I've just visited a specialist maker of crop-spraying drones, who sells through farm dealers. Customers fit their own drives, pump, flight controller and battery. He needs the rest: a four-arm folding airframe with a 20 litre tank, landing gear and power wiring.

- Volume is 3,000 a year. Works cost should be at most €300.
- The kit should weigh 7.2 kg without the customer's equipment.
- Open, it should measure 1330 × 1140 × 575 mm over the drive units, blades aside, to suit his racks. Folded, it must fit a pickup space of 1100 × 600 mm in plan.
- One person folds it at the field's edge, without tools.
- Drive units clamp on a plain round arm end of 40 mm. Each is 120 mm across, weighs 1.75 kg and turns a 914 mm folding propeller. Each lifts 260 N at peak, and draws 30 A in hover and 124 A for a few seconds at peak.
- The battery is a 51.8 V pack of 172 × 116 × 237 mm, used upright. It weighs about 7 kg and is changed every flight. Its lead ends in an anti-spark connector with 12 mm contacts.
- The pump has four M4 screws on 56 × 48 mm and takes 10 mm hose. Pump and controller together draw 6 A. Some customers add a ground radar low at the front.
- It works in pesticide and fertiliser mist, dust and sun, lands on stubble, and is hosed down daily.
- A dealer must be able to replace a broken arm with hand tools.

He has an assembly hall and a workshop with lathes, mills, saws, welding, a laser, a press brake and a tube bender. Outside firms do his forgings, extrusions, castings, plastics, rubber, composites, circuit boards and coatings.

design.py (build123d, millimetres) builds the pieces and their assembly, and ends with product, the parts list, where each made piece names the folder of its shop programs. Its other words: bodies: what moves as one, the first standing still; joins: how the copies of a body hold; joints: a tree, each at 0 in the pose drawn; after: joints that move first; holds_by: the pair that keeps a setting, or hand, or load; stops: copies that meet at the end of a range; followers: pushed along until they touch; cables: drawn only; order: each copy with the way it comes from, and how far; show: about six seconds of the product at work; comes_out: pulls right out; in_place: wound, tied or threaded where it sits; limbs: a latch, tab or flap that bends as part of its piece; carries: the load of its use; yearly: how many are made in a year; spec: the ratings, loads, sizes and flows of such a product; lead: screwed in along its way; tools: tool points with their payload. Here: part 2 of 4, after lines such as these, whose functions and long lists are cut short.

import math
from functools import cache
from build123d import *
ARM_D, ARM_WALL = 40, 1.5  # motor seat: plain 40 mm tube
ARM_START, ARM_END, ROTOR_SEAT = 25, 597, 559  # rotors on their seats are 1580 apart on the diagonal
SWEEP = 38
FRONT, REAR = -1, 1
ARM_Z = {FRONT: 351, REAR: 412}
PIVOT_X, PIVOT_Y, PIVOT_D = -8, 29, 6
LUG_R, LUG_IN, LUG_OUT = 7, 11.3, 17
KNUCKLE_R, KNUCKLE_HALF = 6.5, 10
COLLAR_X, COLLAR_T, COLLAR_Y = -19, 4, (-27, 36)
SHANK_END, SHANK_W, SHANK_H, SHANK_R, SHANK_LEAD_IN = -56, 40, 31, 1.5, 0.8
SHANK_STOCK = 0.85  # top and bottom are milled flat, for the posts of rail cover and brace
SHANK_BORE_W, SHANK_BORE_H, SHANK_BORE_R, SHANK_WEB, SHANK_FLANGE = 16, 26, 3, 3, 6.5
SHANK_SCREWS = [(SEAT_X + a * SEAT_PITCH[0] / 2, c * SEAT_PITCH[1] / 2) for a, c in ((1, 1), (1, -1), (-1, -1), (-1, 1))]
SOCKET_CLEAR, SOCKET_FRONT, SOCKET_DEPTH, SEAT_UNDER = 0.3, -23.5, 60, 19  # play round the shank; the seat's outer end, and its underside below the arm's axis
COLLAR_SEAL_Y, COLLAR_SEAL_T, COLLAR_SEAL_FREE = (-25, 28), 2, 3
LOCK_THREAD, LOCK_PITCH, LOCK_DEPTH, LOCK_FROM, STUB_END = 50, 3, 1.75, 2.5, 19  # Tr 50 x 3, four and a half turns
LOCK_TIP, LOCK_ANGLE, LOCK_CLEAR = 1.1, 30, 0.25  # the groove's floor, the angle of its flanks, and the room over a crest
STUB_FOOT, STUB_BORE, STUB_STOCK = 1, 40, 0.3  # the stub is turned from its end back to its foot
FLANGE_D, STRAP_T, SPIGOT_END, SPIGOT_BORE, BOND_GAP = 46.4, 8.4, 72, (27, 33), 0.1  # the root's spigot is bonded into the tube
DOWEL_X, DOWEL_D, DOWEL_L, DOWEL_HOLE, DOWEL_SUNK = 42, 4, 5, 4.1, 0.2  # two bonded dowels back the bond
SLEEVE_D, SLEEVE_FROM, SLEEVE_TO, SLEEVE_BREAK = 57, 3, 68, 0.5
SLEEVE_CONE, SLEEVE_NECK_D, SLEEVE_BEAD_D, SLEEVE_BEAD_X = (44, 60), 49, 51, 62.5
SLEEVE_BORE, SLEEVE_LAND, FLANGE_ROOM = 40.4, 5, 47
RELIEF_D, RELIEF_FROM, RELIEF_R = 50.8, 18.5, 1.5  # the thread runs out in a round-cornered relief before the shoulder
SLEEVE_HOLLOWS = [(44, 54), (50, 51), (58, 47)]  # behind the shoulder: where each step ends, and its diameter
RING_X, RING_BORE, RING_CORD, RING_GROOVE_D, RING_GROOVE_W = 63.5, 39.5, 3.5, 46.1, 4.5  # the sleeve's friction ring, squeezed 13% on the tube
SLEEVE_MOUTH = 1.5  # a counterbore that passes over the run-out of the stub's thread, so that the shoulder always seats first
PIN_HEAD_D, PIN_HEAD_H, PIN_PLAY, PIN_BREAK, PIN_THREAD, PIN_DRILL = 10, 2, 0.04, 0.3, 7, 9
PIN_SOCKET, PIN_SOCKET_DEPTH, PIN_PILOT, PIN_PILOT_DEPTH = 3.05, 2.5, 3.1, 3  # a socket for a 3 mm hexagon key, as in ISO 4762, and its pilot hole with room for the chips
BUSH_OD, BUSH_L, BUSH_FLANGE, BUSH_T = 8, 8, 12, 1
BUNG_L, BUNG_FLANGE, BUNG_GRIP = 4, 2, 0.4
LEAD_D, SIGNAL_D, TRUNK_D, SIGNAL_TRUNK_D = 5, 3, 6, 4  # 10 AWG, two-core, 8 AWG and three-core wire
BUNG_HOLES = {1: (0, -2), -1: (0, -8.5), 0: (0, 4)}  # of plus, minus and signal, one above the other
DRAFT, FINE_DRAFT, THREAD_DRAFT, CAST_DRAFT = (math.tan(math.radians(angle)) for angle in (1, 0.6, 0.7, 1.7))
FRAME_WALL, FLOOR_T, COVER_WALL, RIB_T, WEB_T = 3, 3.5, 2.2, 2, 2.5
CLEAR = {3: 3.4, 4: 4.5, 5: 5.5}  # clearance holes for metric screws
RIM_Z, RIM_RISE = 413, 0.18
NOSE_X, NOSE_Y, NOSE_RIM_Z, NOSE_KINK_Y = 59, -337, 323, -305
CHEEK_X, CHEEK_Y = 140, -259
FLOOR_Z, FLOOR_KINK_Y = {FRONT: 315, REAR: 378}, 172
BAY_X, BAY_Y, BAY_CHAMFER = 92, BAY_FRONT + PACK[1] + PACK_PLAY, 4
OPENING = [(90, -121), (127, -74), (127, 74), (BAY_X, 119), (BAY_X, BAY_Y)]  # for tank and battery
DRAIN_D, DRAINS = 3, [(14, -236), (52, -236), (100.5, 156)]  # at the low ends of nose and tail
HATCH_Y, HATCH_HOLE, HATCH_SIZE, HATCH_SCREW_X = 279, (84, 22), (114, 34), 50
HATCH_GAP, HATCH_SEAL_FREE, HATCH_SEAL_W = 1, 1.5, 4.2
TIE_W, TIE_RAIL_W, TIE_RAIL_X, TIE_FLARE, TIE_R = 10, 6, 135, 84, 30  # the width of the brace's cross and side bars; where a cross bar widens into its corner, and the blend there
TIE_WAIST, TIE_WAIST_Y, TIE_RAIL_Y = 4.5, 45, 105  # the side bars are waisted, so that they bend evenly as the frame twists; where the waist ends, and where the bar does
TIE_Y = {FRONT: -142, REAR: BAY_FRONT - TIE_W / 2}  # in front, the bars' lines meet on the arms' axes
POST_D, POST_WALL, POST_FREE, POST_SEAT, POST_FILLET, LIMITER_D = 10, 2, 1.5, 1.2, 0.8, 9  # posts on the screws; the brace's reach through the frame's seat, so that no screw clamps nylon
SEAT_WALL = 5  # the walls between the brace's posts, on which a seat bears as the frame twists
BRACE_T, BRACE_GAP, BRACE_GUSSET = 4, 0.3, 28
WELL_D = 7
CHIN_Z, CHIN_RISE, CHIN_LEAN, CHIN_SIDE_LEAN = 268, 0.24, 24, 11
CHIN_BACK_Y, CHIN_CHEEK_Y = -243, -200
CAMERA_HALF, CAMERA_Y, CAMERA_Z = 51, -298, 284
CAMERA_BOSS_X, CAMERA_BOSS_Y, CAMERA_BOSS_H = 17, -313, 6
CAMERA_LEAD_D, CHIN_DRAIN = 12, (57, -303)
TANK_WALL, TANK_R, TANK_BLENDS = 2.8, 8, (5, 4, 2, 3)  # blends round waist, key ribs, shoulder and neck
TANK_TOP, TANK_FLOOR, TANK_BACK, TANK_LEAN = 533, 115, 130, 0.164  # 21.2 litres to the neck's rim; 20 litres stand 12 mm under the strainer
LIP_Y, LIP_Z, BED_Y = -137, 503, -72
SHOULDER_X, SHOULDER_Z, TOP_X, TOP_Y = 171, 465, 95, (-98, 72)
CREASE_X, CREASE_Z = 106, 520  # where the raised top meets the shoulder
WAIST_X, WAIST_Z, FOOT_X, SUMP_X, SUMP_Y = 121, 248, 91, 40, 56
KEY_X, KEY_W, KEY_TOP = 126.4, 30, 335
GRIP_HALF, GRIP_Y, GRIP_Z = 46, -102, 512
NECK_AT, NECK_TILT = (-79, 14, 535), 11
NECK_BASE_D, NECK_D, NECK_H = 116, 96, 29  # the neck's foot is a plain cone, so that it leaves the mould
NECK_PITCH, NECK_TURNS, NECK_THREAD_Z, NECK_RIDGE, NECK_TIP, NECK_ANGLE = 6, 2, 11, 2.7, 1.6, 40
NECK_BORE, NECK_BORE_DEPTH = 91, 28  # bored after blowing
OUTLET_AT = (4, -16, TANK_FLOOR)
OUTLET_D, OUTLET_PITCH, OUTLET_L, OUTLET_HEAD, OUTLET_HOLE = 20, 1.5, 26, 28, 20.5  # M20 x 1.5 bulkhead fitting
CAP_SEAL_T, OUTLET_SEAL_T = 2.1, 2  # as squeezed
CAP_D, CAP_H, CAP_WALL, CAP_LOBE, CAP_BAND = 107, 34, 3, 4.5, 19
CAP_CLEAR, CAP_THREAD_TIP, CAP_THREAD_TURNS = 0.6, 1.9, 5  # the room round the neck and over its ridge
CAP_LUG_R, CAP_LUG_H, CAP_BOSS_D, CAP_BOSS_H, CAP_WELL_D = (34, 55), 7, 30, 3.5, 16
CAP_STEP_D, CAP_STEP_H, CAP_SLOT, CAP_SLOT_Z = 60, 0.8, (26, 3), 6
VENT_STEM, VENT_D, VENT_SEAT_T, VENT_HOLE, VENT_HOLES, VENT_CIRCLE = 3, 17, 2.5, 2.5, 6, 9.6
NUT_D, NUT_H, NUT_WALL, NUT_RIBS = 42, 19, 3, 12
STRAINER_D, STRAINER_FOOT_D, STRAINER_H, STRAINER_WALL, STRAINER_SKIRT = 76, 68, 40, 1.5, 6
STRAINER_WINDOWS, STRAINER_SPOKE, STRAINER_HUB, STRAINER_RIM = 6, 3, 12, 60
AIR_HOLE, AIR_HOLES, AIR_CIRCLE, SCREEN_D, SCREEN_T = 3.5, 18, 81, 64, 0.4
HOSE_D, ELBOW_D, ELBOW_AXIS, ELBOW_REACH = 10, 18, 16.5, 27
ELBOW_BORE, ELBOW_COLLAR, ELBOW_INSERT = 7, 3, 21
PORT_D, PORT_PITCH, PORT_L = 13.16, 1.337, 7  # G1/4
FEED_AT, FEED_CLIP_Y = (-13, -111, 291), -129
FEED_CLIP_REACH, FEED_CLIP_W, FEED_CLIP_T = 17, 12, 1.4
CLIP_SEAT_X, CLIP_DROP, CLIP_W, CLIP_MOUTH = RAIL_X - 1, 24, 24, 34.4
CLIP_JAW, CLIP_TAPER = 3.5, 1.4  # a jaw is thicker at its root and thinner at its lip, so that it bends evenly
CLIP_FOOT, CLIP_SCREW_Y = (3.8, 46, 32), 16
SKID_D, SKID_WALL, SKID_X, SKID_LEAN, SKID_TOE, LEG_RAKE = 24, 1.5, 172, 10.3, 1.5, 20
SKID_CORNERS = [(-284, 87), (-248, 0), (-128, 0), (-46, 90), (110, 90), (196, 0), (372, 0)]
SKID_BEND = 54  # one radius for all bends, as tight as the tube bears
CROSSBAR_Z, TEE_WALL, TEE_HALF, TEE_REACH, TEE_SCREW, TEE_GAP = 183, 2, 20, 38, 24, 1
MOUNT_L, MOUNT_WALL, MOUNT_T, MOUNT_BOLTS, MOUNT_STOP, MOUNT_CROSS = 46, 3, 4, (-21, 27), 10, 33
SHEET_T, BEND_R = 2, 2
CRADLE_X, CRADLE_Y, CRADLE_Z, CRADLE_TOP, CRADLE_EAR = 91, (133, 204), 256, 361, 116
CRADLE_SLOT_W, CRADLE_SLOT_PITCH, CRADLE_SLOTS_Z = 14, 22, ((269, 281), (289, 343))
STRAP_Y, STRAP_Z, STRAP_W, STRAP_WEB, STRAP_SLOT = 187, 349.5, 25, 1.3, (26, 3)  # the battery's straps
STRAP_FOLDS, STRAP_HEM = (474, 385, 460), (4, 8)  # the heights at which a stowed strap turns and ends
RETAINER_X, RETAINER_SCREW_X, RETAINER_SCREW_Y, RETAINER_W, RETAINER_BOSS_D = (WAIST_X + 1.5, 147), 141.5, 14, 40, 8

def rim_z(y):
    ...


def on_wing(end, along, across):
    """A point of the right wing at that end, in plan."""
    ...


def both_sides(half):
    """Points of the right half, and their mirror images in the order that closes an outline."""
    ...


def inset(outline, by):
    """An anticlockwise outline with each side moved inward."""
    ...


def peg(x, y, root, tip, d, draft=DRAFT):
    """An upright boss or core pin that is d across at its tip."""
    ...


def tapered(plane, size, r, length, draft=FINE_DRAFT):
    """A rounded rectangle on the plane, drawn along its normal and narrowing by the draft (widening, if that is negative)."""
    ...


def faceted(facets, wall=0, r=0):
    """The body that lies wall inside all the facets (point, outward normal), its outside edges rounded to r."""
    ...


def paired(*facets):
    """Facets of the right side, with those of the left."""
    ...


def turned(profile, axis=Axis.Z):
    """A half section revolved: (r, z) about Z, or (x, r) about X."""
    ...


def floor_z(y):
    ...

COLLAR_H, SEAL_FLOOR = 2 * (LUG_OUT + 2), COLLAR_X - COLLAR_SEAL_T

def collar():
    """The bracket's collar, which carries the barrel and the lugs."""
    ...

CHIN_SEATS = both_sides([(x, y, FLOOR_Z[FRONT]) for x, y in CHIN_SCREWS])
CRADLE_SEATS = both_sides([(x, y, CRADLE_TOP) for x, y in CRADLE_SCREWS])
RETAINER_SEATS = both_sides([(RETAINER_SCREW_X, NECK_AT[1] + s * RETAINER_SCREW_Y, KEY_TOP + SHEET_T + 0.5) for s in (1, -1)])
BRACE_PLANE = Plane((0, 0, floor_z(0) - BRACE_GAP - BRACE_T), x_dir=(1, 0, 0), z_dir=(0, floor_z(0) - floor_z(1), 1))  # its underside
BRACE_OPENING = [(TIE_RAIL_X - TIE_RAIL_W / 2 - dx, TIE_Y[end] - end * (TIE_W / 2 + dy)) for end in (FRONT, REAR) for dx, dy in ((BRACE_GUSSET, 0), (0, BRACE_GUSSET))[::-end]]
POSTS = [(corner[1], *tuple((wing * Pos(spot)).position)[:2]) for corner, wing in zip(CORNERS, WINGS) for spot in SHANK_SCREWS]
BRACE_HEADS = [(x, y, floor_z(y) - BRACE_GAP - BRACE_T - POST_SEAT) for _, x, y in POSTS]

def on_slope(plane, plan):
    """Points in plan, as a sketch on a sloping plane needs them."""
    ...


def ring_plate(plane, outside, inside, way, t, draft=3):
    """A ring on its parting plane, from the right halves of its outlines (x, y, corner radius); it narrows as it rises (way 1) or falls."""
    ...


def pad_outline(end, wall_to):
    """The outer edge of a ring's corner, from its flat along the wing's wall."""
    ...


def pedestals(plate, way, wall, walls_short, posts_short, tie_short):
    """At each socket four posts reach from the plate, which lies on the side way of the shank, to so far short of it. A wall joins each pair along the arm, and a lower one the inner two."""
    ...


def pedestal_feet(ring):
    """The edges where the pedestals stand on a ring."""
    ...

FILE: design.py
@cache
def brace_body(stock=0):
    """The tie under the sockets: thrust pulls its cross bars with 1.9 kN. The frame's seats rest on its posts and their walls.
    It is milled from a forging; the cutter's radii beside the posts are left out."""
    parting, half, edge, waist, seat = BRACE_PLANE, TIE_W / 2, TIE_RAIL_X + TIE_RAIL_W / 2, TIE_RAIL_X + TIE_WAIST / 2, SEAT_UNDER - SHANK_H / 2
    outer_waist, inner_waist = ([(x, end * TIE_WAIST_Y) for end in (FRONT, REAR)] for x in (waist, waist - TIE_WAIST))
    outside = [(TIE_FLARE, TIE_Y[FRONT] - half, TIE_R), *pad_outline(FRONT, TIE_Y[FRONT] + TIE_W), (edge, -TIE_RAIL_Y, TIE_R), *[(*point, TIE_R) for point in outer_waist],
               (edge, TIE_RAIL_Y, TIE_R), *pad_outline(REAR, -TIE_Y[FRONT] - TIE_W)[::-1], (TIE_FLARE + TIE_W, TIE_Y[REAR] + half, TIE_R)]
    inside = [(*point, TIE_R) for point in BRACE_OPENING[:2] + inner_waist + BRACE_OPENING[2:]]
    with BuildPart() as brace:
        add(ring_plate(parting, outside, inside, 1, BRACE_T))
        add(pedestals(parting.offset(BRACE_T / 2), -1, SEAT_WALL, seat - stock, seat - stock, seat + POST_FREE))
        fillet(pedestal_feet(brace.part), POST_FILLET)
        with Locations(*[(x, y, ARM_Z[end] - SEAT_UNDER) for end, x, y in POSTS]):
            add(turned([(0, 0), (LIMITER_D / 2 + stock, 0), (LIMITER_D / 2 + 0.7 * stock, seat + stock), (0, seat + stock)]))
        add([peg(x, y, z + POST_SEAT + BRACE_T / 2, z, POST_D - 0.6, CAST_DRAFT) for x, y, z in BRACE_HEADS])
        # bosses for the tank's retainers, beside the bars, which so have no hole
        for x, y, z in RETAINER_SEATS:
            with BuildSketch(parting):
                with Locations(*on_slope(parting, [(math.copysign(waist - 1, x), y)])):
                    Trapezoid(3 * RETAINER_BOSS_D + 3, RETAINER_SCREW_X + RETAINER_BOSS_D - waist - 2, 45, align=(Align.CENTER, Align.MIN), rotation=-math.copysign(90, x))
            extrude(amount=BRACE_T, dir=(0, 0, 1), taper=3)
            add(peg(x, y, floor_z(y) - BRACE_GAP - BRACE_T / 2, z, RETAINER_BOSS_D, CAST_DRAFT))
    return brace.part


def make_brace():
    with BuildPart() as brace:
        add(brace_body())
        with Locations(*BRACE_HEADS):
            Hole(CLEAR[5] / 2)
        with Locations(*RETAINER_SEATS):
            Hole(4 / 2)
    return brace.part


CHIN_SIDES = paired(((CHEEK_X - 0.8, 0, FLOOR_Z[FRONT]), (1, 0, -math.tan(math.radians(CHIN_SIDE_LEAN)))))


def chin_body(wall):
    """The chin's outside with its cheeks, or its room; open upward."""
    top, lean = FLOOR_Z[FRONT], math.tan(math.radians(CHIN_LEAN))
    flank = Vector(CHEEK_Y - NOSE_Y, NOSE_X - CHEEK_X).normalized()
    back = ((0, CHIN_BACK_Y, top), (0, 1, -FINE_DRAFT)) if wall else ((0, CHIN_CHEEK_Y, top), (0, 0.68, -1))
    facets = [((0, 0, top + 2 * wall + 6), (0, 0, 1)), ((0, NOSE_Y + 0.5, top), (0, -1, -lean)), ((0, NOSE_Y + 20, CHIN_Z), (0, CHIN_RISE, -1)), back,
              *paired(((CHEEK_X - 1, CHEEK_Y, top), (flank.X, flank.Y, -lean))), *CHIN_SIDES]
    with BuildPart() as body:
        add(faceted(facets, wall, COVER_WALL + 0.8))
        # recess for the camera
        add(tapered(Plane((0, CAMERA_Y - 30, CAMERA_Z + wall)), (2 * (CAMERA_HALF + wall), 60 + 2 * wall), 3 + wall, -30, -3 * DRAFT), mode=Mode.SUBTRACT)
    return body.part


def chin_gap(wall):
    """The open room between the cheeks, behind the chin's back wall."""
    return faceted([((0, CHIN_BACK_Y - COVER_WALL, FLOOR_Z[FRONT]), (0, -1, -FINE_DRAFT)), *CHIN_SIDES], wall)


def chin_wells():
    top = FLOOR_Z[FRONT]
    outsides = [peg(x, y, CHIN_Z - 5, top, WELL_D + 2 * COVER_WALL - 0.8) for x, y, _ in CHIN_SEATS]
    bores = [peg(x, y, CHIN_Z - 5, top - COVER_WALL, WELL_D) + peg(x, y, top - COVER_WALL - 1, top + 1, CLEAR[3], 0.001) for x, y, _ in CHIN_SEATS]
    return outsides, bores


CAMERA_BOSSES = both_sides([(CAMERA_BOSS_X, CAMERA_BOSS_Y)])


@cache
def make_chin_cover():
    wells, bores = chin_wells()
    with BuildPart() as chin:
        add(chin_body(0))
        split(bisect_by=Plane.XY.offset(FLOOR_Z[FRONT]), keep=Keep.BOTTOM)
        add([chin_body(COVER_WALL).cut(*wells), chin_gap(COVER_WALL)], mode=Mode.SUBTRACT)
        add(bores, mode=Mode.SUBTRACT)
        add([peg(x, y, CAMERA_Z + 1, CAMERA_Z - CAMERA_BOSS_H, 6.4) for x, y in CAMERA_BOSSES])
        # pilot holes for the camera's screws, a hole for its lead, and drains
        add([peg(x, y, CAMERA_Z - CAMERA_BOSS_H, CAMERA_Z + COVER_WALL, 2.4, FINE_DRAFT) for x, y in CAMERA_BOSSES], mode=Mode.SUBTRACT)
        add([peg(0, CAMERA_BOSS_Y + 4, CAMERA_Z + COVER_WALL, CAMERA_Z, CAMERA_LEAD_D)] + [peg(x, y, CHIN_Z + 8, CHIN_Z, DRAIN_D) for x, y in both_sides([CHIN_DRAIN])], mode=Mode.SUBTRACT)
        # notches for the pump's hoses
        with Locations(*[Location((s * abs(FEED_AT[0]), CHIN_BACK_Y, FLOOR_Z[FRONT]), (90, 0, 0)) for s in (1, -1)]):
            Cylinder(HOSE_D, 12, mode=Mode.SUBTRACT)
    return chin.part


HATCH_LIP, HATCH_LIP_R = (HATCH_HOLE[0] - 0.5, HATCH_HOLE[1] - 0.5), 4.8


def make_hatch():
    """Lower cover under the rear board. Its lip enters the frame, and two pads stop it with the seal squeezed."""
    with BuildPart() as hatch:
        add(tapered(Plane.XY, HATCH_SIZE, 8, -COVER_WALL, 2 * DRAFT))
        add(tapered(Plane.XY, HATCH_LIP, HATCH_LIP_R, FLOOR_T + HATCH_GAP, 2 * DRAFT))
        add(tapered(Plane.XY, (HATCH_HOLE[0] - 4, HATCH_HOLE[1] - 4), 3, FLOOR_T + HATCH_GAP, -2 * DRAFT), mode=Mode.SUBTRACT)
        with GridLocations(2 * HATCH_SCREW_X, 0, 2, 1):
            add(peg(0, 0, 0, HATCH_GAP, 7))
            Hole(CLEAR[3] / 2)
    return hatch.part


def make_hatch_seal():
    with BuildPart() as seal:
        with BuildSketch():
            RectangleRounded(HATCH_LIP[0] + 2 * HATCH_SEAL_W, HATCH_LIP[1] + 2 * HATCH_SEAL_W, HATCH_LIP_R + HATCH_SEAL_W)
            RectangleRounded(*HATCH_LIP, HATCH_LIP_R, mode=Mode.SUBTRACT)
        extrude(amount=HATCH_SEAL_FREE)
    return seal.part


# ---- Tank ----

NECK_PLANE = Plane(NECK_AT, x_dir=(math.cos(math.radians(NECK_TILT)), 0, math.sin(math.radians(NECK_TILT))), z_dir=(-math.sin(math.radians(NECK_TILT)), 0, math.cos(math.radians(NECK_TILT))))


@cache
def tank_body(wall):
    """The tank's outside, or the room wall inside it. The shoulder beds on the rails; ahead of BED_Y it runs level, to leave the mould"""
    front, wing = (0, -1, -TANK_LEAN), (math.cos(math.radians(SWEEP)), math.sin(math.radians(SWEEP)))
    slope, bed = (CREASE_Z - SHOULDER_Z, 0, SHOULDER_X - CREASE_X), (0, BED_Y, rim_z(BED_Y))
    hood = [((0, 0, TANK_TOP), (0, 0, 1)), ((0, LIP_Y, LIP_Z), front), ((0, TANK_BACK, 0), (0, 1, 0)),
            ((0, TOP_Y[0], TANK_TOP), (0, LIP_Z - TANK_TOP, TOP_Y[0] - LIP_Y)), ((0, TOP_Y[1], TANK_TOP), (0, 0.33, 1)), *paired(((TOP_X, TOP_Y[0], TANK_TOP), (0.62, -0.6, 0.68)))]
    crown = [*hood, ((0, 0, SHOULDER_Z), (0, 0, -1)), *paired(((TOP_X, 0, TANK_TOP), (TANK_TOP - CREASE_Z, 0, CREASE_X - TOP_X)), ((CREASE_X + 8, 0, 0), (1, 0, 0)))]
    shoulder = [*hood, (bed, (0, RIM_RISE, -1)), (bed, (0, 0, -1)),
                *paired(((SHOULDER_X, 0, 0), (1, 0, 0)), ((CREASE_X, 0, CREASE_Z), slope), ((SHOULDER_X, -88, SHOULDER_Z), (1, -1, -0.1)), ((SHOULDER_X, 76, SHOULDER_Z), (1, 1, 0)))]
    waist = [((0, 0, SHOULDER_Z), (0, 0, 1)), ((0, 0, WAIST_Z), (0, 0, -1)), ((0, LIP_Y + 9, LIP_Z), front), ((0, 70, WAIST_Z), (0, 1, -0.44)), ((0, TANK_BACK - 10, 0), (0, 1, 0)),
             *paired(((WAIST_X, 0, 0), (1, 0, 0)), ((WAIST_X, OPENING[1][1] - 4, 0), (wing[0], -wing[1], 0)), ((WAIST_X, OPENING[2][1] + 4, 0), (*wing, 0)))]
    foot = [((0, 0, SHOULDER_Z + 12), (0, 0, 1)), ((0, 0, TANK_FLOOR), (0, 0, -1)), ((0, LIP_Y + 1.5, LIP_Z), front), ((0, TANK_BACK - 1.5, 0), (0, 1, 0)),
            ((0, SUMP_Y, TANK_FLOOR), (0, 0.55, -1)), ((SUMP_X, 0, TANK_FLOOR), (0.27, 0, -1)), *paired(((FOOT_X, 0, 0), (1, 0, 0)))]
    key = [((0, 0, KEY_TOP), (0, 0, 1)), ((0, 0, WAIST_Z + 9), (0, 0, -1)), ((0, NECK_AT[1] + KEY_W / 2, 0), (0, 1, 0)), ((0, NECK_AT[1] - KEY_W / 2, 0), (0, -1, 0)), *paired(((KEY_X, 0, 0), (1, 0, 0)))]
    grip = [((0, GRIP_Y, GRIP_Z), (0, 1, -0.1)), ((0, GRIP_Y, GRIP_Z), (0, 0.2, -1)), ((0, -200, 0), (0, -1, 0)), ((0, 0, 600), (0, 0, 1)), *paired(((GRIP_HALF, GRIP_Y, GRIP_Z), (1, 0.35, -0.5)))]
    base, neck = NECK_BASE_D / 2 - wall, NECK_D / 2 - wall
    filler = NECK_PLANE.location * turned([(0, -42), (base, -42), (neck, 5 - wall / 10), (neck, NECK_H + wall), (0, NECK_H + wall)])
    with BuildPart() as top:
        add([faceted(shoulder, TANK_R), faceted(crown, TANK_R)])
        offset(amount=TANK_R - wall, kind=Kind.ARC)
        add(faceted(grip, -wall, TANK_R), mode=Mode.SUBTRACT)
    swellings = [faceted(waist, wall, TANK_R), faceted(key, wall, TANK_R), top.part, filler]
    with BuildPart() as body:
        add(faceted(foot, wall, TANK_R))
        for swelling, blend in zip(swellings, TANK_BLENDS):
            add(swelling)
            fillet(body.edges(Select.NEW), blend + wall)
    return body.part


def thread_turns(narrow, wide, tip, angle, pitch, turns):
    """A thread's ridge or groove about Z, from z = 0: tip wide at the radius narrow, and flaring by the angle toward the radius wide."""
    half = tip / 2 + round(math.tan(math.radians(angle / 2)), 3) * abs(narrow - wide)
    with BuildPart() as turn:
        with BuildSketch(Plane.XZ):
            Polygon((wide, -half), (narrow, -tip / 2), (narrow, tip / 2), (wide, half), align=None)
        sweep(path=Edge.make_helix(pitch, pitch, narrow), is_frenet=True)
    return [Pos(0, 0, k * pitch) * turn.part for k in range(turns)]


def neck_thread():
    return [NECK_PLANE.offset(NECK_THREAD_Z).location * turn for turn in thread_turns(NECK_D / 2 + NECK_RIDGE, NECK_D / 2 - 0.5, NECK_TIP, NECK_ANGLE, NECK_PITCH, NECK_TURNS)]


@cache
def make_tank():
    with BuildPart() as tank:
        add(tank_body(0))
        add(tank_body(TANK_WALL), mode=Mode.SUBTRACT)
        add(neck_thread())
        with Locations(NECK_PLANE.offset(NECK_H)):
            Cylinder(NECK_BORE / 2, NECK_BORE_DEPTH, align=(Align.CENTER, Align.CENTER, Align.MAX), mode=Mode.SUBTRACT)
        with Locations(OUTLET_AT):
            Cylinder(OUTLET_HOLE / 2, 3 * TANK_WALL, mode=Mode.SUBTRACT)
    return tank.part


CAP_ROOF = NECK_H + STRAINER_WALL + 2 * CAP_SEAL_T  # the cap's inside, over the neck's foot: a seal lies under the strainer's flange, and one on it
CAP_TOP, CAP_BORE, CAP_THREAD_D = CAP_ROOF + CAP_WALL, NECK_D + 2 * CAP_CLEAR, NECK_D + 2 * (NECK_RIDGE + CAP_CLEAR)
CAP_PLAY = CAP_THREAD_TIP + 2 * CAP_CLEAR * math.tan(math.radians(NECK_ANGLE / 2)) - NECK_TIP
CAP_THREAD_Z = NECK_THREAD_Z - 2.5 * NECK_PITCH + CAP_PLAY / 2 - 0.03  # tightened, the flanks bear on one side


def cap_slot():
    return tapered(Plane((0, -CAP_BORE / 2 + 4, CAP_TOP - CAP_H + CAP_SLOT_Z), x_dir=(1, 0, 0), z_dir=(0, -1, 0)), CAP_SLOT, 1, 60, -DRAFT)


def cap_moulding():
    """On the neck's plane. Four lobes and four lugs give a grip; air comes in through the holes in the well."""
    r, top, skirt = CAP_D / 2, CAP_TOP, CAP_TOP - CAP_H
    band, well, boss, step = top - CAP_BAND, CAP_WELL_D / 2, CAP_BOSS_D / 2, CAP_STEP_D / 2
    with BuildPart() as cap:
        add(turned([(0, CAP_ROOF + VENT_SEAT_T), (well - 0.4, CAP_ROOF + VENT_SEAT_T), (well, top + CAP_BOSS_H), (boss - 0.7, top + CAP_BOSS_H), (boss, top + CAP_STEP_H),
                    (step - 0.5, top + CAP_STEP_H), (step, top), (r - 2, top), (r - 0.5, top - 1.7), (r - 0.2, band), (r - 0.5, skirt),
                    (CAP_BORE / 2 + 1.2, skirt), (CAP_BORE / 2 + THREAD_DRAFT * (CAP_ROOF - skirt), skirt + 1), (CAP_BORE / 2, CAP_ROOF),
                    (boss - 2, CAP_ROOF), (boss - 2.5, top + 1), (well + 2.5, top + 1), (well + 2, CAP_ROOF), (0, CAP_ROOF)]))
        for z, out, half in ((band, CAP_LOBE, 22), (top - 2, CAP_LOBE - 0.3, 21)):
            with BuildSketch(Plane.XY.offset(z), mode=Mode.PRIVATE) as lobe:
                with BuildLine():
                    arc = CenterArc((0, 0), r + out, -half + 6, 2 * half - 12)
                    Polyline(arc @ 1, Vector(r - 1.5, 0).rotate(Axis.Z, half), (r - 1.5, 0), Vector(r - 1.5, 0).rotate(Axis.Z, -half), arc @ 0)
                make_face()
            ends = [lobe.sketch] if z == band else [*ends, lobe.sketch]
        lobe = loft(ends, ruled=True, mode=Mode.PRIVATE)
        with BuildPart(mode=Mode.PRIVATE) as hollow:
            with BuildSketch(Plane.XZ.rotated((0, 0, -15))):
                Polygon((r, band), (r + CAP_LOBE - 1.8, band), (r + CAP_LOBE - 2.2, CAP_ROOF - 2), (r + 0.2, CAP_ROOF - 2), align=None)
            revolve(axis=Axis.Z, revolution_arc=30)
            add(tapered(Plane((r, 0, band)), (30, r / 2), 1, CAP_BAND, DRAFT), mode=Mode.INTERSECT)
        with BuildPart(mode=Mode.PRIVATE) as lug:
            with BuildSketch(Plane.XZ):
                Polygon((CAP_LUG_R[0], top - 1), (CAP_LUG_R[1] - 2, top - 1), (CAP_LUG_R[1] - 4, top + CAP_LUG_H), (CAP_LUG_R[1] - 9, top + CAP_LUG_H), align=None)
            extrude(amount=2.5, both=True)
            add(tapered(Plane((0, 0, top - 1)), (200, 3.4), 1, CAP_LUG_H + 2, 3 * DRAFT), mode=Mode.INTERSECT)
        with PolarLocations(0, 4):
            add(lobe)
            add(hollow.part, mode=Mode.SUBTRACT)
        with PolarLocations(0, 4, 45):
            add(lug.part)
        add(cap_slot(), mode=Mode.SUBTRACT)
        Hole(VENT_STEM / 2)
        with PolarLocations(VENT_CIRCLE / 2, VENT_HOLES):
            Hole(VENT_HOLE / 2)
    return cap.part


def make_filler_cap():
    grooves = [Location((0, 0, CAP_THREAD_Z), (0, 0, 180)) * turn for turn in thread_turns(CAP_THREAD_D / 2, CAP_BORE / 2 - 0.2, CAP_THREAD_TIP, NECK_ANGLE, NECK_PITCH, CAP_THREAD_TURNS)]
    with BuildPart() as cap:
        add(cap_moulding())
        for groove in grooves:
            add(groove, mode=Mode.SUBTRACT)
    return cap.part


def make_vent():
    """An umbrella valve: it lets air in as the pump draws, and shuts against the liquid. z = 0 is its seat under the cap."""
    stem, rim = VENT_STEM / 2, VENT_D / 2
    with BuildPart() as vent:
        add(turned([(0, VENT_SEAT_T + 2.5), (stem - 0.5, VENT_SEAT_T + 2.5), (stem + 0.6, VENT_SEAT_T + 0.6), (stem + 0.6, VENT_SEAT_T), (stem, VENT_SEAT_T), (stem, 0), (stem + 0.8, 0),
                    (stem + 1, -1.1), (rim - 0.4, 0.15), (rim, -0.2), (stem + 1, -1.8), (0, -1.9)]))
    return vent.part


def flat_ring(outside, bore, t):
    with BuildPart() as ring:
        with BuildSketch():
            Circle(outside / 2)
            Circle(bore / 2, mode=Mode.SUBTRACT)
        extrude(amount=t)
    return ring.part


STRAINER_FLANGE_D, STRAINER_SKIRT_D = NECK_D - 0.5, NECK_BORE - 1
CAP_SEAL, OUTLET_SEAL = (CAP_BORE + 0.6, STRAINER_SKIRT_D), (OUTLET_HEAD, OUTLET_D)
STRAINER_SEAL = (STRAINER_FLANGE_D, STRAINER_SKIRT_D - 0.6)  # it grips the strainer, and the cap passes clear of it
CAP_SEAL_FREE, OUTLET_SEAL_FREE = 3, 2.5  # foam under the cap, which a hand can squeeze, and solid rubber at the outlet


def make_cap_seal():
    return flat_ring(*CAP_SEAL, CAP_SEAL_FREE)


def make_strainer_seal():
    return flat_ring(*STRAINER_SEAL, CAP_SEAL_FREE)


def make_outlet_seal():
    return flat_ring(*OUTLET_SEAL, OUTLET_SEAL_FREE)


def make_strainer():
    """Hangs in the neck by its flange. The liquid runs through the screen on its floor, and the tank's air leaves by the holes round the basket."""
    r, w, low, skirt = STRAINER_D / 2, STRAINER_WALL, STRAINER_FOOT_D / 2, STRAINER_SKIRT_D / 2
    with BuildPart() as strainer:
        add(turned([(0, -STRAINER_H), (low, -STRAINER_H), (r, 0), (skirt - w, 0), (skirt - w + 0.2, -STRAINER_SKIRT), (skirt - 0.2, -STRAINER_SKIRT), (skirt, 0),
                    (STRAINER_FLANGE_D / 2 - 0.1, 0), (STRAINER_FLANGE_D / 2, w), (r - w, w), (low - w, w - STRAINER_H), (0, w - STRAINER_H)]))
        with BuildSketch(Plane.XY.offset(-STRAINER_H)) as windows:
            Circle(STRAINER_RIM / 2)
            Circle(STRAINER_HUB / 2, mode=Mode.SUBTRACT)
            with PolarLocations(STRAINER_RIM / 2, STRAINER_WINDOWS):
                Rectangle(STRAINER_RIM, STRAINER_SPOKE, mode=Mode.SUBTRACT)
            fillet(windows.vertices(), 1)
        extrude(amount=w, mode=Mode.SUBTRACT)
        with PolarLocations(AIR_CIRCLE / 2, AIR_HOLES):
            Hole(AIR_HOLE / 2)
    return strainer.part


def make_strainer_screen():
    with BuildPart() as screen:
        Cylinder(SCREEN_D / 2, SCREEN_T, align=(Align.CENTER, Align.CENTER, Align.MIN))
    return screen.part


def make_bulkhead():
    """Passes through the tank's floor from inside; z = 0 is under its head, and its lower end has a G1/4 port."""
    with BuildPart() as fitting:
        add(turned([(5, 1.5), (OUTLET_HEAD / 2, 1.5), (OUTLET_HEAD / 2, 0), (OUTLET_D / 2, 0), (OUTLET_D / 2, 1 - OUTLET_L), (OUTLET_D / 2 - 1, -OUTLET_L),
                    (PORT_D / 2, -OUTLET_L), (PORT_D / 2, PORT_L + 3 - OUTLET_L), (5, PORT_L + 3 - OUTLET_L)]))
        with BuildSketch(Plane.XY.offset(1.5)):
            RegularPolygon(11, 6, major_radius=False)
            Circle(5, mode=Mode.SUBTRACT)
        extrude(amount=3)
    return fitting.part


def outlet_nut(bore):
    """A ribbed hand nut; hub and skirt bear on the tank's floor. z = 0 is its underside."""
    r, hub = NUT_D / 2, OUTLET_D / 2 + NUT_WALL
    with BuildPart() as nut:
        add(turned([(bore[0] / 2, 0), (r - 1.3, 0), (r - 0.3, 1), (r, NUT_H), (r - NUT_WALL + 0.4, NUT_H), (r - NUT_WALL + 0.1, NUT_WALL), (hub + 0.3, NUT_WALL), (hub, NUT_H), (bore[1] / 2, NUT_H)]))
        with PolarLocations(r, NUT_RIBS):
            add(peg(0, 0, NUT_H, 1.5, 2.4))
    return nut.part


def make_outlet_nut():
    return outlet_nut((OUTLET_D, OUTLET_D))


def elbow_body(leg):
    """A push-in elbow about its corner: the hose enters along -X, and the other leg rises by leg."""
    up = (Align.CENTER, Align.CENTER, Align.MIN)
    with BuildPart() as body:
        Sphere(ELBOW_D / 2, rotation=(0, 90, 45))
        Cylinder(ELBOW_D / 2, leg, align=up)
        with Locations(Rot(0, 90, 0)):
            Cylinder(ELBOW_D / 2, ELBOW_REACH - ELBOW_COLLAR, align=up)
            Cylinder(HOSE_D / 2 + 2, ELBOW_REACH, align=up)
        Cylinder(ELBOW_BORE / 2, leg, align=up, mode=Mode.SUBTRACT)
        with Locations(Location((-ELBOW_BORE / 2 - 0.5, 0, 0), (0, 90, 0))):
            Cylinder(ELBOW_BORE / 2 + 0.5, ELBOW_REACH, align=up, mode=Mode.SUBTRACT)
        with Locations(Location((ELBOW_REACH - ELBOW_INSERT, 0, 0), (0, 90, 0))):
            Cylinder(HOSE_D / 2 + 0.1, ELBOW_INSERT, align=up, mode=Mode.SUBTRACT)
    return body.part


def make_outlet_elbow():
    with BuildPart() as elbow:
        add(elbow_body(ELBOW_AXIS - 5.5))
        with BuildSketch(Plane.XY.offset(ELBOW_AXIS)):
            RegularPolygon(8, 6, major_radius=False)
            Circle(ELBOW_BORE / 2, mode=Mode.SUBTRACT)
        extrude(amount=-5.5)
        with BuildSketch(Plane.XY.offset(ELBOW_AXIS)):
            Circle(PORT_D / 2)
            Circle(ELBOW_BORE / 2, mode=Mode.SUBTRACT)
        extrude(amount=PORT_L)
    return elbow.part

def make_feed_elbow():
    up = (Align.CENTER, Align.CENTER, Align.MIN)
    with BuildPart() as elbow:
        add(elbow_body(ELBOW_REACH - ELBOW_COLLAR))
        with Locations((0, 0, ELBOW_REACH - ELBOW_COLLAR)):
            Cylinder(HOSE_D / 2 + 2, ELBOW_COLLAR, align=up)
        with Locations((0, 0, ELBOW_REACH - ELBOW_INSERT)):
            Cylinder(HOSE_D / 2 + 0.1, ELBOW_INSERT, align=up, mode=Mode.SUBTRACT)
    return elbow.part


def make_feed_clip():
    """Nylon P-clip about the elbow's axis, which is Y."""
    r, t = ELBOW_D / 2, FEED_CLIP_T
    with BuildPart() as clip:
        with BuildSketch(Plane.XZ):
            Circle(r + t)
            with Locations((0, r + t)):
                Rectangle(FEED_CLIP_REACH + FEED_CLIP_W / 2, 2 * t, align=(Align.MIN, Align.MAX))
            Circle(r, mode=Mode.SUBTRACT)
        extrude(amount=FEED_CLIP_W / 2, both=True)
        with Locations((FEED_CLIP_REACH, 0, r)):
            Hole(5.3 / 2)
    return clip.part


# ---- Arms ----

def fork_gap(half, flare):
    """A slab between the lugs, on the pivot's side; its faces have draft along the arm."""
    with BuildPart() as gap:
        with BuildSketch(Plane.XZ):
            ends = [(x, half + flare * (x - PIVOT_X)) for x in (COLLAR_X + COLLAR_T, STUB_END + 1)]
            Polygon(*[(x, -z) for x, z in ends], *ends[::-1], align=None)
        extrude(amount=-45)
    return gap.part


def stub_r(x):
    """The bracket's barrel as cast."""
    return LOCK_THREAD / 2 + STUB_STOCK + FINE_DRAFT * (STUB_END - x)


def shank_bore(grow, length):
    return tapered(Plane.YZ.offset(SHANK_END), (SHANK_BORE_W + 2 * grow, SHANK_BORE_H + 2 * grow), SHANK_BORE_R + grow, length, -FINE_DRAFT)


def shank():
    """A tube for the leads, and four flanges for the screws, which so stay out of the wet bore."""
    inner = SHANK_BORE_W / 2 + SHANK_WEB
    channel = Plane.YZ.offset(SHANK_END).shift_origin((SHANK_END, inner + SHANK_W / 2, 0))
    with BuildPart() as body:
        add(tapered(Plane.YZ.offset(COLLAR_X), (SHANK_W, SHANK_H + 2 * SHANK_STOCK), SHANK_R, SHANK_END - COLLAR_X, DRAFT))
        chamfer(body.edges().group_by(Axis.X)[0], SHANK_LEAD_IN)
        hollow = tapered(channel, (SHANK_W, SHANK_H - 2 * SHANK_FLANGE), 0.9, COLLAR_X - SHANK_END)
        add([hollow, Rot(180, 0, 0) * hollow], mode=Mode.SUBTRACT)
    return body.part


def bracket_body(stub):
    """Shank, collar, lugs and a barrel whose end has that outline (x, r). The root's strap swings through the slot between the lugs."""
    back = COLLAR_X + COLLAR_T
    with BuildPart() as lugs:
        with BuildSketch():
            with Locations((PIVOT_X, PIVOT_Y)):
                Circle(LUG_R - 0.3)
            Polygon((back - 1, 8), (0, 8), (PIVOT_X + LUG_R - 0.3, PIVOT_Y), (PIVOT_X, PIVOT_Y + LUG_R - 0.3), (back - 1, PIVOT_Y + LUG_R - 0.15), align=None)
        extrude(amount=LUG_OUT + 1, both=True)
        add(fork_gap(LUG_OUT, -FINE_DRAFT), mode=Mode.INTERSECT)
    with BuildPart() as bracket:
        add([shank(), collar(), lugs.part])
        add(turned([(COLLAR_X + 1, 0), (COLLAR_X + 1, stub_r(COLLAR_X + 1)), *stub, (stub[-1][0], 0)], Axis.X))
        add(turned([(back, 0), (back, STUB_BORE / 2 - 0.6), (STUB_END + 1, STUB_BORE / 2), (STUB_END + 1, 0)], Axis.X), mode=Mode.SUBTRACT)
        add([shank_bore(0, back - SHANK_END), fork_gap(LUG_IN, FINE_DRAFT)], mode=Mode.SUBTRACT)
    return bracket.part


FLANK = math.tan(math.radians(LOCK_ANGLE / 2))
STUB_ROOT, SLEEVE_ROOT = LOCK_THREAD / 2 - LOCK_DEPTH, LOCK_THREAD / 2 + LOCK_CLEAR
LOCK_PLAY = 2 * (LOCK_TIP + FLANK * (SLEEVE_ROOT - STUB_ROOT)) - LOCK_PITCH
SLEEVE_GROOVE_X = LOCK_FROM - LOCK_PITCH / 2 + LOCK_PLAY / 2 - 0.03  # tightened, the flanks bear on one side
STUB_TURNS, SLEEVE_TURNS = 6, 7


def lock_groove(floor, mouth, x, turns):
    return [Plane.YZ.offset(x).location * turn for turn in thread_turns(floor, mouth, LOCK_TIP, LOCK_ANGLE, LOCK_PITCH, turns)]


def make_hinge_bracket():
    r, grooves = LOCK_THREAD / 2, lock_groove(STUB_ROOT, LOCK_THREAD / 2 + 0.2, LOCK_FROM, STUB_TURNS)
    with BuildPart() as bracket:
        add(bracket_body([(STUB_FOOT, stub_r(STUB_FOOT)), (STUB_FOOT, r), (STUB_END - 1, r), (STUB_END, r - 1)]))
        for groove in grooves:
            add(groove, mode=Mode.SUBTRACT)
        with Locations((PIVOT_X, PIVOT_Y, 0)):
            Hole(PIVOT_D / 2)
        with Locations(*[(COLLAR_X, 0, s * SHANK_H) for s in (1, -1)]):
            Box(COLLAR_X - SHANK_END, SHANK_W, SHANK_H, align=(Align.MAX, Align.CENTER, Align.CENTER), mode=Mode.SUBTRACT)
        # M5 in the upper and the lower flanges, for the screws of rail cover and brace
        with Locations(*SHANK_SCREWS):
            Hole(5 / 2)
    return bracket.part


COLLAR_SEAL, COLLAR_SEAL_MID, COLLAR_SEAL_R = (COLLAR_SEAL_Y[1] - COLLAR_SEAL_Y[0], COLLAR_H), sum(COLLAR_SEAL_Y) / 2, 2.5


def make_collar_seal():
    """Round the shank, between the bracket's collar and the frame."""
    with BuildPart() as seal:
        with BuildSketch():
            with Locations((COLLAR_SEAL_MID, 0)):
                RectangleRounded(*COLLAR_SEAL, COLLAR_SEAL_R)
            RectangleRounded(SHANK_W, SHANK_H, SHANK_R - SHANK_STOCK, mode=Mode.SUBTRACT)
        extrude(amount=COLLAR_SEAL_FREE)
    return seal.part


def root_body(spigot):
    """A flange and a spigot of that outline (x, r). A strap runs back from the flange, under the sleeve, to the knuckle."""
    bore, nose, rise = FLANGE_D / 2 - STRAP_T, SLEEVE_FROM - 1, FLANGE_D / 2 + FINE_DRAFT * (ARM_START - STUB_END)
    with BuildPart() as strap:
        add(turned([(-3, bore), (-3, rise + FINE_DRAFT * (STUB_END + 3)), (STUB_END, rise), (STUB_END, bore)], Axis.X))
        add(fork_gap(KNUCKLE_HALF, FINE_DRAFT), mode=Mode.INTERSECT)
        split(bisect_by=Plane((STUB_END, bore + 0.5, 0), z_dir=(DRAFT, 1, 0)))
        split(bisect_by=Plane((nose - 1, bore + 1, 0), z_dir=(1, 0.6, 0)))
    with BuildPart() as neck:
        with BuildSketch():
            with Locations((PIVOT_X, PIVOT_Y)):
                Circle(KNUCKLE_R)
            heel, toe = (Vector(PIVOT_X, PIVOT_Y) + Vector(KNUCKLE_R, 0).rotate(Axis.Z, a) for a in (220, 20))
            Polygon(heel, (nose - 4, bore + 1.5), (nose + 3, bore + 1.5), (nose + 3, bore + 5), (nose + 0.5, bore + 6), toe, align=None)
        extrude(amount=KNUCKLE_HALF + 1, both=True)
        add(fork_gap(KNUCKLE_HALF, FINE_DRAFT), mode=Mode.INTERSECT)
    with BuildPart() as root:
        add(turned([(STUB_END, SPIGOT_BORE[0] / 2), (STUB_END, rise), *spigot, (SPIGOT_END, SPIGOT_BORE[1] / 2)], Axis.X))
        add([strap.part, neck.part])
    return root.part


SPIGOT_D = ARM_D - 2 * (ARM_WALL + BOND_GAP)
DOWELS = [Location((DOWEL_X, 0, 0), (90 * s, 0, 0)) for s in (1, -1)]  # level with the axis, where thrust doesn't strain the arm


def make_arm_root():
    with BuildPart() as root:
        add(root_body([(ARM_START, FLANGE_D / 2), (ARM_START, SPIGOT_D / 2), (SPIGOT_END - 0.5, SPIGOT_D / 2), (SPIGOT_END, SPIGOT_D / 2 - 0.5)]))
        with Locations((PIVOT_X, PIVOT_Y, 0)):
            Hole(BUSH_OD / 2)
        with Locations(DOWELS[0]):
            Hole(DOWEL_HOLE / 2)
    return root.part


SLEEVE_SHOULDER = ARM_START + SLEEVE_LAND


def make_lock_sleeve():
    """About X, in its locked place on the arm. Its shoulder draws on the root's flange; it is hollow behind that, and its small end guides it on the tube."""
    r, bead, bore, relief, edge = SLEEVE_D / 2, SLEEVE_BEAD_D / 2, SLEEVE_BORE / 2, RELIEF_D / 2, SLEEVE_BREAK
    mouth, ramp = SLEEVE_FROM + SLEEVE_MOUTH, relief - FLANGE_ROOM / 2
    starts = [SLEEVE_SHOULDER, *[x for x, _ in SLEEVE_HOLLOWS]]
    hollows = [corner for start, (stop, d) in zip(starts, SLEEVE_HOLLOWS) for corner in ((start, d / 2), (stop, d / 2))]
    grooves = lock_groove(SLEEVE_ROOT, FLANGE_ROOM / 2 - 0.2, SLEEVE_GROOVE_X, SLEEVE_TURNS)
    with BuildPart() as sleeve:
        with BuildSketch(Plane.XZ) as section:
            Polygon((SLEEVE_FROM, relief + edge), (SLEEVE_FROM + edge, relief), (mouth, relief), (mouth + ramp, FLANGE_ROOM / 2), (RELIEF_FROM, FLANGE_ROOM / 2), (RELIEF_FROM + ramp, relief),
                    (ARM_START, relief), (ARM_START, bore), (SLEEVE_SHOULDER, bore), *hollows, (starts[-1], bore), (SLEEVE_TO - edge, bore), (SLEEVE_TO, bore + edge),
                    (SLEEVE_TO, bead - edge), (SLEEVE_TO - edge, bead), (SLEEVE_BEAD_X, bead), (SLEEVE_CONE[1], SLEEVE_NECK_D / 2), (SLEEVE_CONE[0], r),
                    (SLEEVE_FROM + edge, r), (SLEEVE_FROM, r - edge), align=None)
            fillet(section.vertices().sort_by_distance((ARM_START, relief))[0], RELIEF_R)
        revolve(axis=Axis.X)
        for groove in grooves:
            add(groove, mode=Mode.SUBTRACT)
        with Locations(Plane.YZ.offset(RING_X)):
            Cylinder(RING_GROOVE_D / 2, RING_GROOVE_W, mode=Mode.SUBTRACT)
    return sleeve.part


def make_sleeve_ring():
    """It brakes the sleeve on the tube with about 1 N m, locked or parked, and keeps spray off the bond."""
    with BuildPart() as ring:
        Torus((RING_BORE + RING_CORD) / 2, RING_CORD / 2)
    return ring.part


def make_arm_tube():
    with BuildPart() as tube:
        add(flat_ring(ARM_D, ARM_D - 2 * ARM_WALL, ARM_END - ARM_START))
        with Locations(Location((0, 0, DOWEL_X - ARM_START), (90, 0, 0))):
            Hole(DOWEL_HOLE / 2)
    return tube.part


def make_tube_dowel():
    with BuildPart() as dowel:
        Cylinder(DOWEL_D / 2, DOWEL_L, align=(Align.CENTER, Align.CENTER, Align.MAX))
    return dowel.part


PIN_L = 2 * LUG_OUT + 0.3


def make_pivot_pin():
    """A barrel pin, closed by an M4 screw while a key holds its head; z = 0 is under its head."""
    r, head, pilot = (PIVOT_D - PIN_PLAY) / 2, PIN_HEAD_D / 2, PIN_PILOT / 2
    with BuildPart() as pin:
        add(turned([(0, PIN_HEAD_H), (head - PIN_BREAK, PIN_HEAD_H), (head, PIN_HEAD_H - PIN_BREAK), (head, 0), (r, 0), (r, PIN_BREAK - PIN_L), (r - PIN_BREAK, -PIN_L), (0, -PIN_L)]))
        add(Pos(0, 0, -PIN_L) * turned([(0, 0), (2.15, 0), (2, 0.15), (2, PIN_THREAD), (1.65, PIN_THREAD), (1.65, PIN_DRILL), (0, PIN_DRILL + 1)]), mode=Mode.SUBTRACT)
        add(Pos(0, 0, PIN_HEAD_H) * turned([(0, 0), (pilot, 0), (pilot, -PIN_PILOT_DEPTH), (0, -PIN_PILOT_DEPTH - 0.6 * pilot)]), mode=Mode.SUBTRACT)
        with BuildSketch(Plane.XY.offset(PIN_HEAD_H)):
            RegularPolygon(PIN_SOCKET / 2, 6, major_radius=False)
        extrude(amount=-PIN_SOCKET_DEPTH, mode=Mode.SUBTRACT)
    return pin.part


def make_pivot_bush():
    with BuildPart() as bush:
        add(turned([(PIVOT_D / 2, BUSH_T), (BUSH_FLANGE / 2, BUSH_T), (BUSH_FLANGE / 2, 0), (BUSH_OD / 2, 0), (BUSH_OD / 2, BUSH_T - BUSH_L + 0.5), (BUSH_OD / 2 - 0.3, BUSH_T - BUSH_L), (PIVOT_D / 2, BUSH_T - BUSH_L)]))
    return bush.part


def make_lead_bung():
    """Seals the shank's inner end, and grips the leads. It comes out to let their plugs pass.
    The knife cut from each hole to the rim is left out"""
    with BuildPart() as bung:
        add(tapered(Plane.YZ.offset(SHANK_END), (SHANK_BORE_W + 2 * BUNG_GRIP, SHANK_BORE_H + 2 * BUNG_GRIP), SHANK_BORE_R + BUNG_GRIP, BUNG_L, 3 * DRAFT))
        add(tapered(Plane.YZ.offset(SHANK_END), (SHANK_BORE_W + 4, SHANK_BORE_H + 3), SHANK_BORE_R + 1.5, -BUNG_FLANGE))
        with BuildSketch(Plane.YZ.offset(SHANK_END - BUNG_FLANGE)):
            for pole, spot in BUNG_HOLES.items():
                with Locations(spot):
                    Circle(((LEAD_D if pole else SIGNAL_D) - BUNG_GRIP) / 2)
        extrude(amount=BUNG_L + BUNG_FLANGE, mode=Mode.SUBTRACT)
    return bung.part


FOLDED_X = on_wing(FRONT, PIVOT_X, PIVOT_Y)[0] + PIVOT_Y
CLIP_REACH = FOLDED_X - CLIP_SEAT_X
CLIP_LIP = 19


def clip_section(y, less):
    """The clip's jaws and ribbed strut at y, thinner by less on every face."""
    centre, r = Vector(CLIP_REACH, -CLIP_DROP), ARM_D / 2 + less
    out, grip = ARM_D / 2 + CLIP_JAW - less, math.degrees(math.asin(CLIP_MOUTH / ARM_D))
    strut = [(0.5, CLIP_FOOT[2] / 2 - 3), (0.5, 3 - CLIP_FOOT[2] / 2), (CLIP_REACH - 18.5, -CLIP_DROP - 10), (CLIP_REACH - 18.5, -CLIP_DROP + 10)]
    with BuildSketch(Plane.XZ.offset(-y)) as section:
        Polygon(*inset(strut, less), align=None)
        a, b, c, d = inset(strut, 1.7)
        middle = [tuple((Vector(p) + Vector(q)) / 2)[:2] for p, q in ((a, d), (b, c))]
        for window in ([a, b, middle[1], middle[0]], [middle[0], middle[1], c, d]):
            Polygon(*inset(window, 1.2 - less), align=None, mode=Mode.SUBTRACT)
        with Locations(centre):
            Circle(r, mode=Mode.SUBTRACT)
        with BuildLine():
            back, ahead = (grip + s * math.degrees(0.6 * less / r) for s in (1, -1))
            inner, outer = CenterArc(centre, r, back, 360 - 2 * back), CenterArc(centre - Vector(CLIP_TAPER, 0), out, ahead, 360 - 2 * ahead)
            for at, s in ((0, 1), (1, -1)):
                Polyline(inner @ at, centre + Vector(CLIP_LIP - 1.5 * less, s * (ARM_D / 2 + 2.5 + less)), centre + Vector(CLIP_LIP - 1 - less, s * (ARM_D / 2 + 5.5 - 2.5 * less)), outer @ at)
        make_face()
    return section.sketch


def make_arm_clip():
    """X out from the rail, Y along the folded arm."""
    with BuildPart() as clip:
        for s in (1, -1):
            wide, narrow = clip_section(0, 0).face(), clip_section(s * CLIP_W / 2, DRAFT * CLIP_W / 2).face()
            loft([Face(wide.outer_wire()), Face(narrow.outer_wire())], ruled=True)
            for window in wide.inner_wires():
                loft([Face(window), Face(narrow.inner_wires().sort_by_distance(window.center(CenterOf.MASS))[0])], ruled=True, mode=Mode.SUBTRACT)
        with BuildPart():
            y, z = CLIP_FOOT[1] / 2, CLIP_FOOT[2] / 2
            with BuildSketch(Plane.YZ) as foot:
                Polygon((0, -z), (y, FINE_DRAFT * y - z), (y, z - FINE_DRAFT * y), (0, z), (-y, z - FINE_DRAFT * y), (-y, FINE_DRAFT * y - z), align=None)
                fillet([corner for corner in foot.vertices() if abs(corner.X) > 1], 4)
            extrude(amount=CLIP_FOOT[0] + 1)
            for s in (1, -1):
                split(bisect_by=Plane((CLIP_FOOT[0], s * CLIP_SCREW_Y, 0), z_dir=(-1, -s * FINE_DRAFT, 0)))
            with Locations(Plane.YZ), GridLocations(2 * CLIP_SCREW_Y, 0, 2, 1):
                Hole(CLEAR[4] / 2)
    return clip.part


# ---- Landing gear ----

def skid_plane(side):
    """The plane that a skid is bent in: X toward the tail, Y up its legs."""
    lean, toe = math.radians(SKID_LEAN), math.radians(SKID_TOE)
    back = Vector(side * math.sin(toe), math.cos(toe), 0)
    up = Vector(-side * math.sin(lean) * math.cos(toe), math.sin(lean) * math.sin(toe), math.cos(lean))
    return Plane((side * SKID_X, 0, SKID_D / 2), x_dir=back, z_dir=back.cross(up))


def leg_line(side, end):
    """The corner at a leg's lower end, and the way up the leg."""
    plane, rake = skid_plane(side), math.radians(LEG_RAKE)
    return plane.from_local_coords(SKID_CORNERS[0 if end == FRONT else -1]), plane.y_dir * math.cos(rake) - plane.x_dir * end * math.sin(rake)


def on_leg(side, end, z):
    foot, up = leg_line(side, end)
    return foot + up * ((z - foot.Z) / up.Z)


def mount_plane(side, end):
    """On the frame's underside, where the leg's axis meets it; the leg leans away along X."""
    up = leg_line(side, end)[1]
    return Plane(on_leg(side, end, FLOOR_Z[end]), x_dir=(-up.X, -up.Y, 0), z_dir=(0, 0, 1))


LEG_TILT = math.degrees(math.acos(leg_line(1, FRONT)[1].Z))


def leg_plane(side, end):
    """The mount's own frame: Z up the leg, Y along its cross bolt."""
    return Plane(mount_plane(side, end).location * Rot(0, -LEG_TILT, 0))


def skid_corners(side):
    ends = [leg_plane(side, end).from_local_coords((0, 0, -MOUNT_STOP)) for end in (FRONT, REAR)]
    return [ends[0], *[skid_plane(side).from_local_coords(corner) for corner in SKID_CORNERS], ends[1]]


def skid(side):
    corners = skid_corners(side)
    with BuildPart() as tube:
        with BuildLine() as path:
            FilletPolyline(corners, radius=SKID_BEND)
        with BuildSketch(Plane(corners[0], z_dir=corners[1] - corners[0])):
            Circle(SKID_D / 2)
            Circle(SKID_D / 2 - SKID_WALL, mode=Mode.SUBTRACT)
        sweep(path=path.wire())
        with Locations(*[leg_plane(side, end).location * Location((0, 0, -MOUNT_CROSS), (90, 0, 0)) for end in (FRONT, REAR)]):
            Cylinder(CLEAR[4] / 2, SKID_D + 2, mode=Mode.SUBTRACT)
    return tube.part


def make_right_skid():
    return skid(1)


def make_left_skid():
    return skid(-1)


MOUNT_R = SKID_D / 2 + MOUNT_WALL
MOUNT_SEAT = Plane(Rot(0, LEG_TILT, 0))
MOUNT_PAD = MOUNT_R + 0.8


@cache
def mount_moulding():
    """Z up the leg. A flange on the slant, and a socket that stops the tube."""
    with BuildPart() as mount:
        for down, less in ((0, 0), (MOUNT_T / math.cos(math.radians(LEG_TILT)), 0.1)):
            with BuildSketch(Plane(Pos(0, 0, -down) * MOUNT_SEAT.location)):
                with BuildLine():
                    front, back = CenterArc((MOUNT_BOLTS[1], 0), 10 - less, -75, 150), CenterArc((MOUNT_BOLTS[0], 0), 9 - less, 110, 140)
                    for s, a, b in ((1, front @ 1, back @ 0), (-1, front @ 0, back @ 1)):
                        Polyline(a, (5, s * (MOUNT_PAD + 1.5 - less)), (-5, s * (MOUNT_PAD + 1.5 - less)), b)
                make_face()
        loft(ruled=True)
        with BuildPart():
            add(peg(0, 0, 10, -MOUNT_L, 2 * MOUNT_R - 0.6, FINE_DRAFT))
            add(tapered(Plane.XY.offset(10), (9, 2 * MOUNT_PAD + 2 * FINE_DRAFT * (MOUNT_CROSS + 10)), 1, -MOUNT_CROSS - 16))
            split(bisect_by=MOUNT_SEAT.offset(-1), keep=Keep.BOTTOM)
        add(peg(0, 0, -MOUNT_L, -MOUNT_STOP, SKID_D + 0.3, FINE_DRAFT), mode=Mode.SUBTRACT)
        add([peg(0, 0, 10, -MOUNT_STOP - 1, SKID_D - 2 * SKID_WALL, FINE_DRAFT), peg(0, 0, 10, 2.5 - MOUNT_STOP, SKID_D + 0.4, FINE_DRAFT)], mode=Mode.SUBTRACT)
    return mount.part


def make_leg_mount():
    with BuildPart() as mount:
        add(mount_moulding())
        with Locations(*[MOUNT_SEAT.location * Pos(x, 0, 0) for x in MOUNT_BOLTS]):
            Cylinder(CLEAR[5] / 2, 2 * MOUNT_T + 2, mode=Mode.SUBTRACT)
        with Locations(Location((0, 0, -MOUNT_CROSS), (90, 0, 0))):
            Hole(CLEAR[4] / 2)
    return mount.part


def tee_plane(side):
    """X along the crossbar toward the middle, Y upward in the plane of bar and leg."""
    inward, up = Vector(-side, 0, 0), leg_line(side, FRONT)[1]
    return Plane(on_leg(side, FRONT, CROSSBAR_Z), x_dir=inward, z_dir=inward.cross(up))


TEE_LEG = Plane((0, 0, 0), z_dir=tee_plane(1).to_local_coords(tee_plane(1).origin + leg_line(1, FRONT)[1]))
TEE_PAD = SKID_D / 2 + TEE_WALL + 0.5
CROSSBAR_HALF = tee_plane(1).origin.X - SKID_D / 2 - 3


def tee_half(way):
    """Half of a tee clamp, on that side of its split; one screw through the crossbar draws the halves onto the leg."""
    with BuildPart() as tee:
        for r, more, mode in ((SKID_D / 2 + TEE_WALL, 0, Mode.ADD), (SKID_D / 2, 1, Mode.SUBTRACT)):
            add(TEE_LEG.location * turned([(0, -TEE_HALF - more), (r, -TEE_HALF - more + 0.5), (r, TEE_HALF + more - 0.5), (0, TEE_HALF + more)]), mode=mode)
            add(turned([(0, 0), (0, r - 0.01 * (mode == Mode.ADD)), (TEE_REACH + more - 0.5, r - 0.01 * (mode == Mode.ADD)), (TEE_REACH + more, 0)], Axis.X), mode=mode)
            if mode == Mode.ADD:
                add(peg(TEE_SCREW, 0, 0, way * TEE_PAD, 9))
        with Locations((TEE_SCREW, 0, 0)):
            Hole(CLEAR[4] / 2)
        split(bisect_by=Plane((0, 0, way * TEE_GAP / 2), z_dir=(0, 0, way)))
    return tee.part


def make_tee_half_a():
    return tee_half(1)


def make_tee_half_b():
    return tee_half(-1)


CROSSBAR_HOLE_X = tee_plane(1).origin.X - TEE_SCREW


def make_crossbar():
    with BuildPart() as bar:
        with BuildSketch(Plane.YZ):
            Circle(SKID_D / 2)
            Circle(SKID_D / 2 - SKID_WALL, mode=Mode.SUBTRACT)
        extrude(amount=CROSSBAR_HALF, both=True)
        with GridLocations(2 * CROSSBAR_HOLE_X, 0, 2, 1):
            Hole(CLEAR[4] / 2)
    return bar.part


# ---- Sheet metal ----

CRADLE_MID, CRADLE_W = sum(CRADLE_Y) / 2, CRADLE_Y[1] - CRADLE_Y[0]
CRADLE_FLOOR_SLOT = (60, 14, 40)  # length, width and offset of the floor's slots


def make_battery_cradle():
    x, t = CRADLE_X - SHEET_T / 2, SHEET_T / 2
    with BuildPart() as cradle:
        with BuildSketch(Plane.XZ.offset(-CRADLE_MID)):
            with BuildLine():
                FilletPolyline(both_sides([(CRADLE_EAR, CRADLE_TOP - t), (x, CRADLE_TOP - t), (x, CRADLE_Z + t)]), radius=BEND_R + t)
                offset(amount=t, side=Side.BOTH, closed=True, kind=Kind.INTERSECTION)
            make_face()
            Rectangle(2 * CRADLE_EAR, 1000, mode=Mode.INTERSECT)
        extrude(amount=CRADLE_W / 2, both=True)
        with BuildSketch(Plane.YZ):
            for low, high in CRADLE_SLOTS_Z:
                with Locations((CRADLE_MID, (low + high) / 2)), GridLocations(CRADLE_SLOT_PITCH, 0, 3, 1):
                    RectangleRounded(CRADLE_SLOT_W, high - low, 3)
            with Locations((STRAP_Y, STRAP_Z)):
                RectangleRounded(*STRAP_SLOT, 1)
        extrude(amount=CRADLE_X, both=True, mode=Mode.SUBTRACT)
        with BuildSketch(Plane.XY.offset(CRADLE_Z)):
            with Locations((0, CRADLE_MID)), GridLocations(2 * CRADLE_FLOOR_SLOT[2], CRADLE_SLOT_PITCH, 2, 3):
                RectangleRounded(*CRADLE_FLOOR_SLOT[:2], 3)
        extrude(amount=SHEET_T, mode=Mode.SUBTRACT)
        with Locations(*CRADLE_SEATS):
            Hole(CLEAR[4] / 2)
    return cradle.part


def make_battery_strap():
    """Stowed against the bay's wall. Its hem bears outside the cradle's slot; unfolded, the two straps close over the pack and draw it down."""
    plies = [BAY_X - 0.2 - STRAP_WEB / 2 - k * (STRAP_WEB + 0.3) for k in range(3)]
    inside, (top, low, end) = CRADLE_X - SHEET_T - STRAP_WEB / 2, STRAP_FOLDS
    with BuildPart() as strap:
        with BuildSketch(Plane.XZ):
            with BuildLine():
                Polyline((CRADLE_X + 1, STRAP_Z), (inside, STRAP_Z), (inside, CRADLE_TOP), (plies[0], CRADLE_TOP + 10), (plies[0], top), (plies[1], top), (plies[1], low), (plies[2], low), (plies[2], end))
                offset(amount=STRAP_WEB / 2, side=Side.BOTH, closed=True)
            make_face()
            with Locations((CRADLE_X + STRAP_HEM[0] / 2, STRAP_Z)):
                RectangleRounded(*STRAP_HEM, 1)
        extrude(amount=STRAP_W / 2, both=True)
    return strap.part


def make_tank_retainer():
    """Screwed under the brace, it reaches over the tank's key rib."""
    with BuildPart() as retainer:
        with BuildSketch():
            with Locations((sum(RETAINER_X) / 2 - RETAINER_SCREW_X, 0)):
                RectangleRounded(RETAINER_X[1] - RETAINER_X[0], RETAINER_W, 4)
            with GridLocations(0, 2 * RETAINER_SCREW_Y, 1, 2):
                Circle(CLEAR[4] / 2, mode=Mode.SUBTRACT)
        extrude(amount=SHEET_T)
    return retainer.part


PLATE_SLOT, PLATE_SLOT_PITCH = (24, 4), (40, 44)  # for the controller's straps
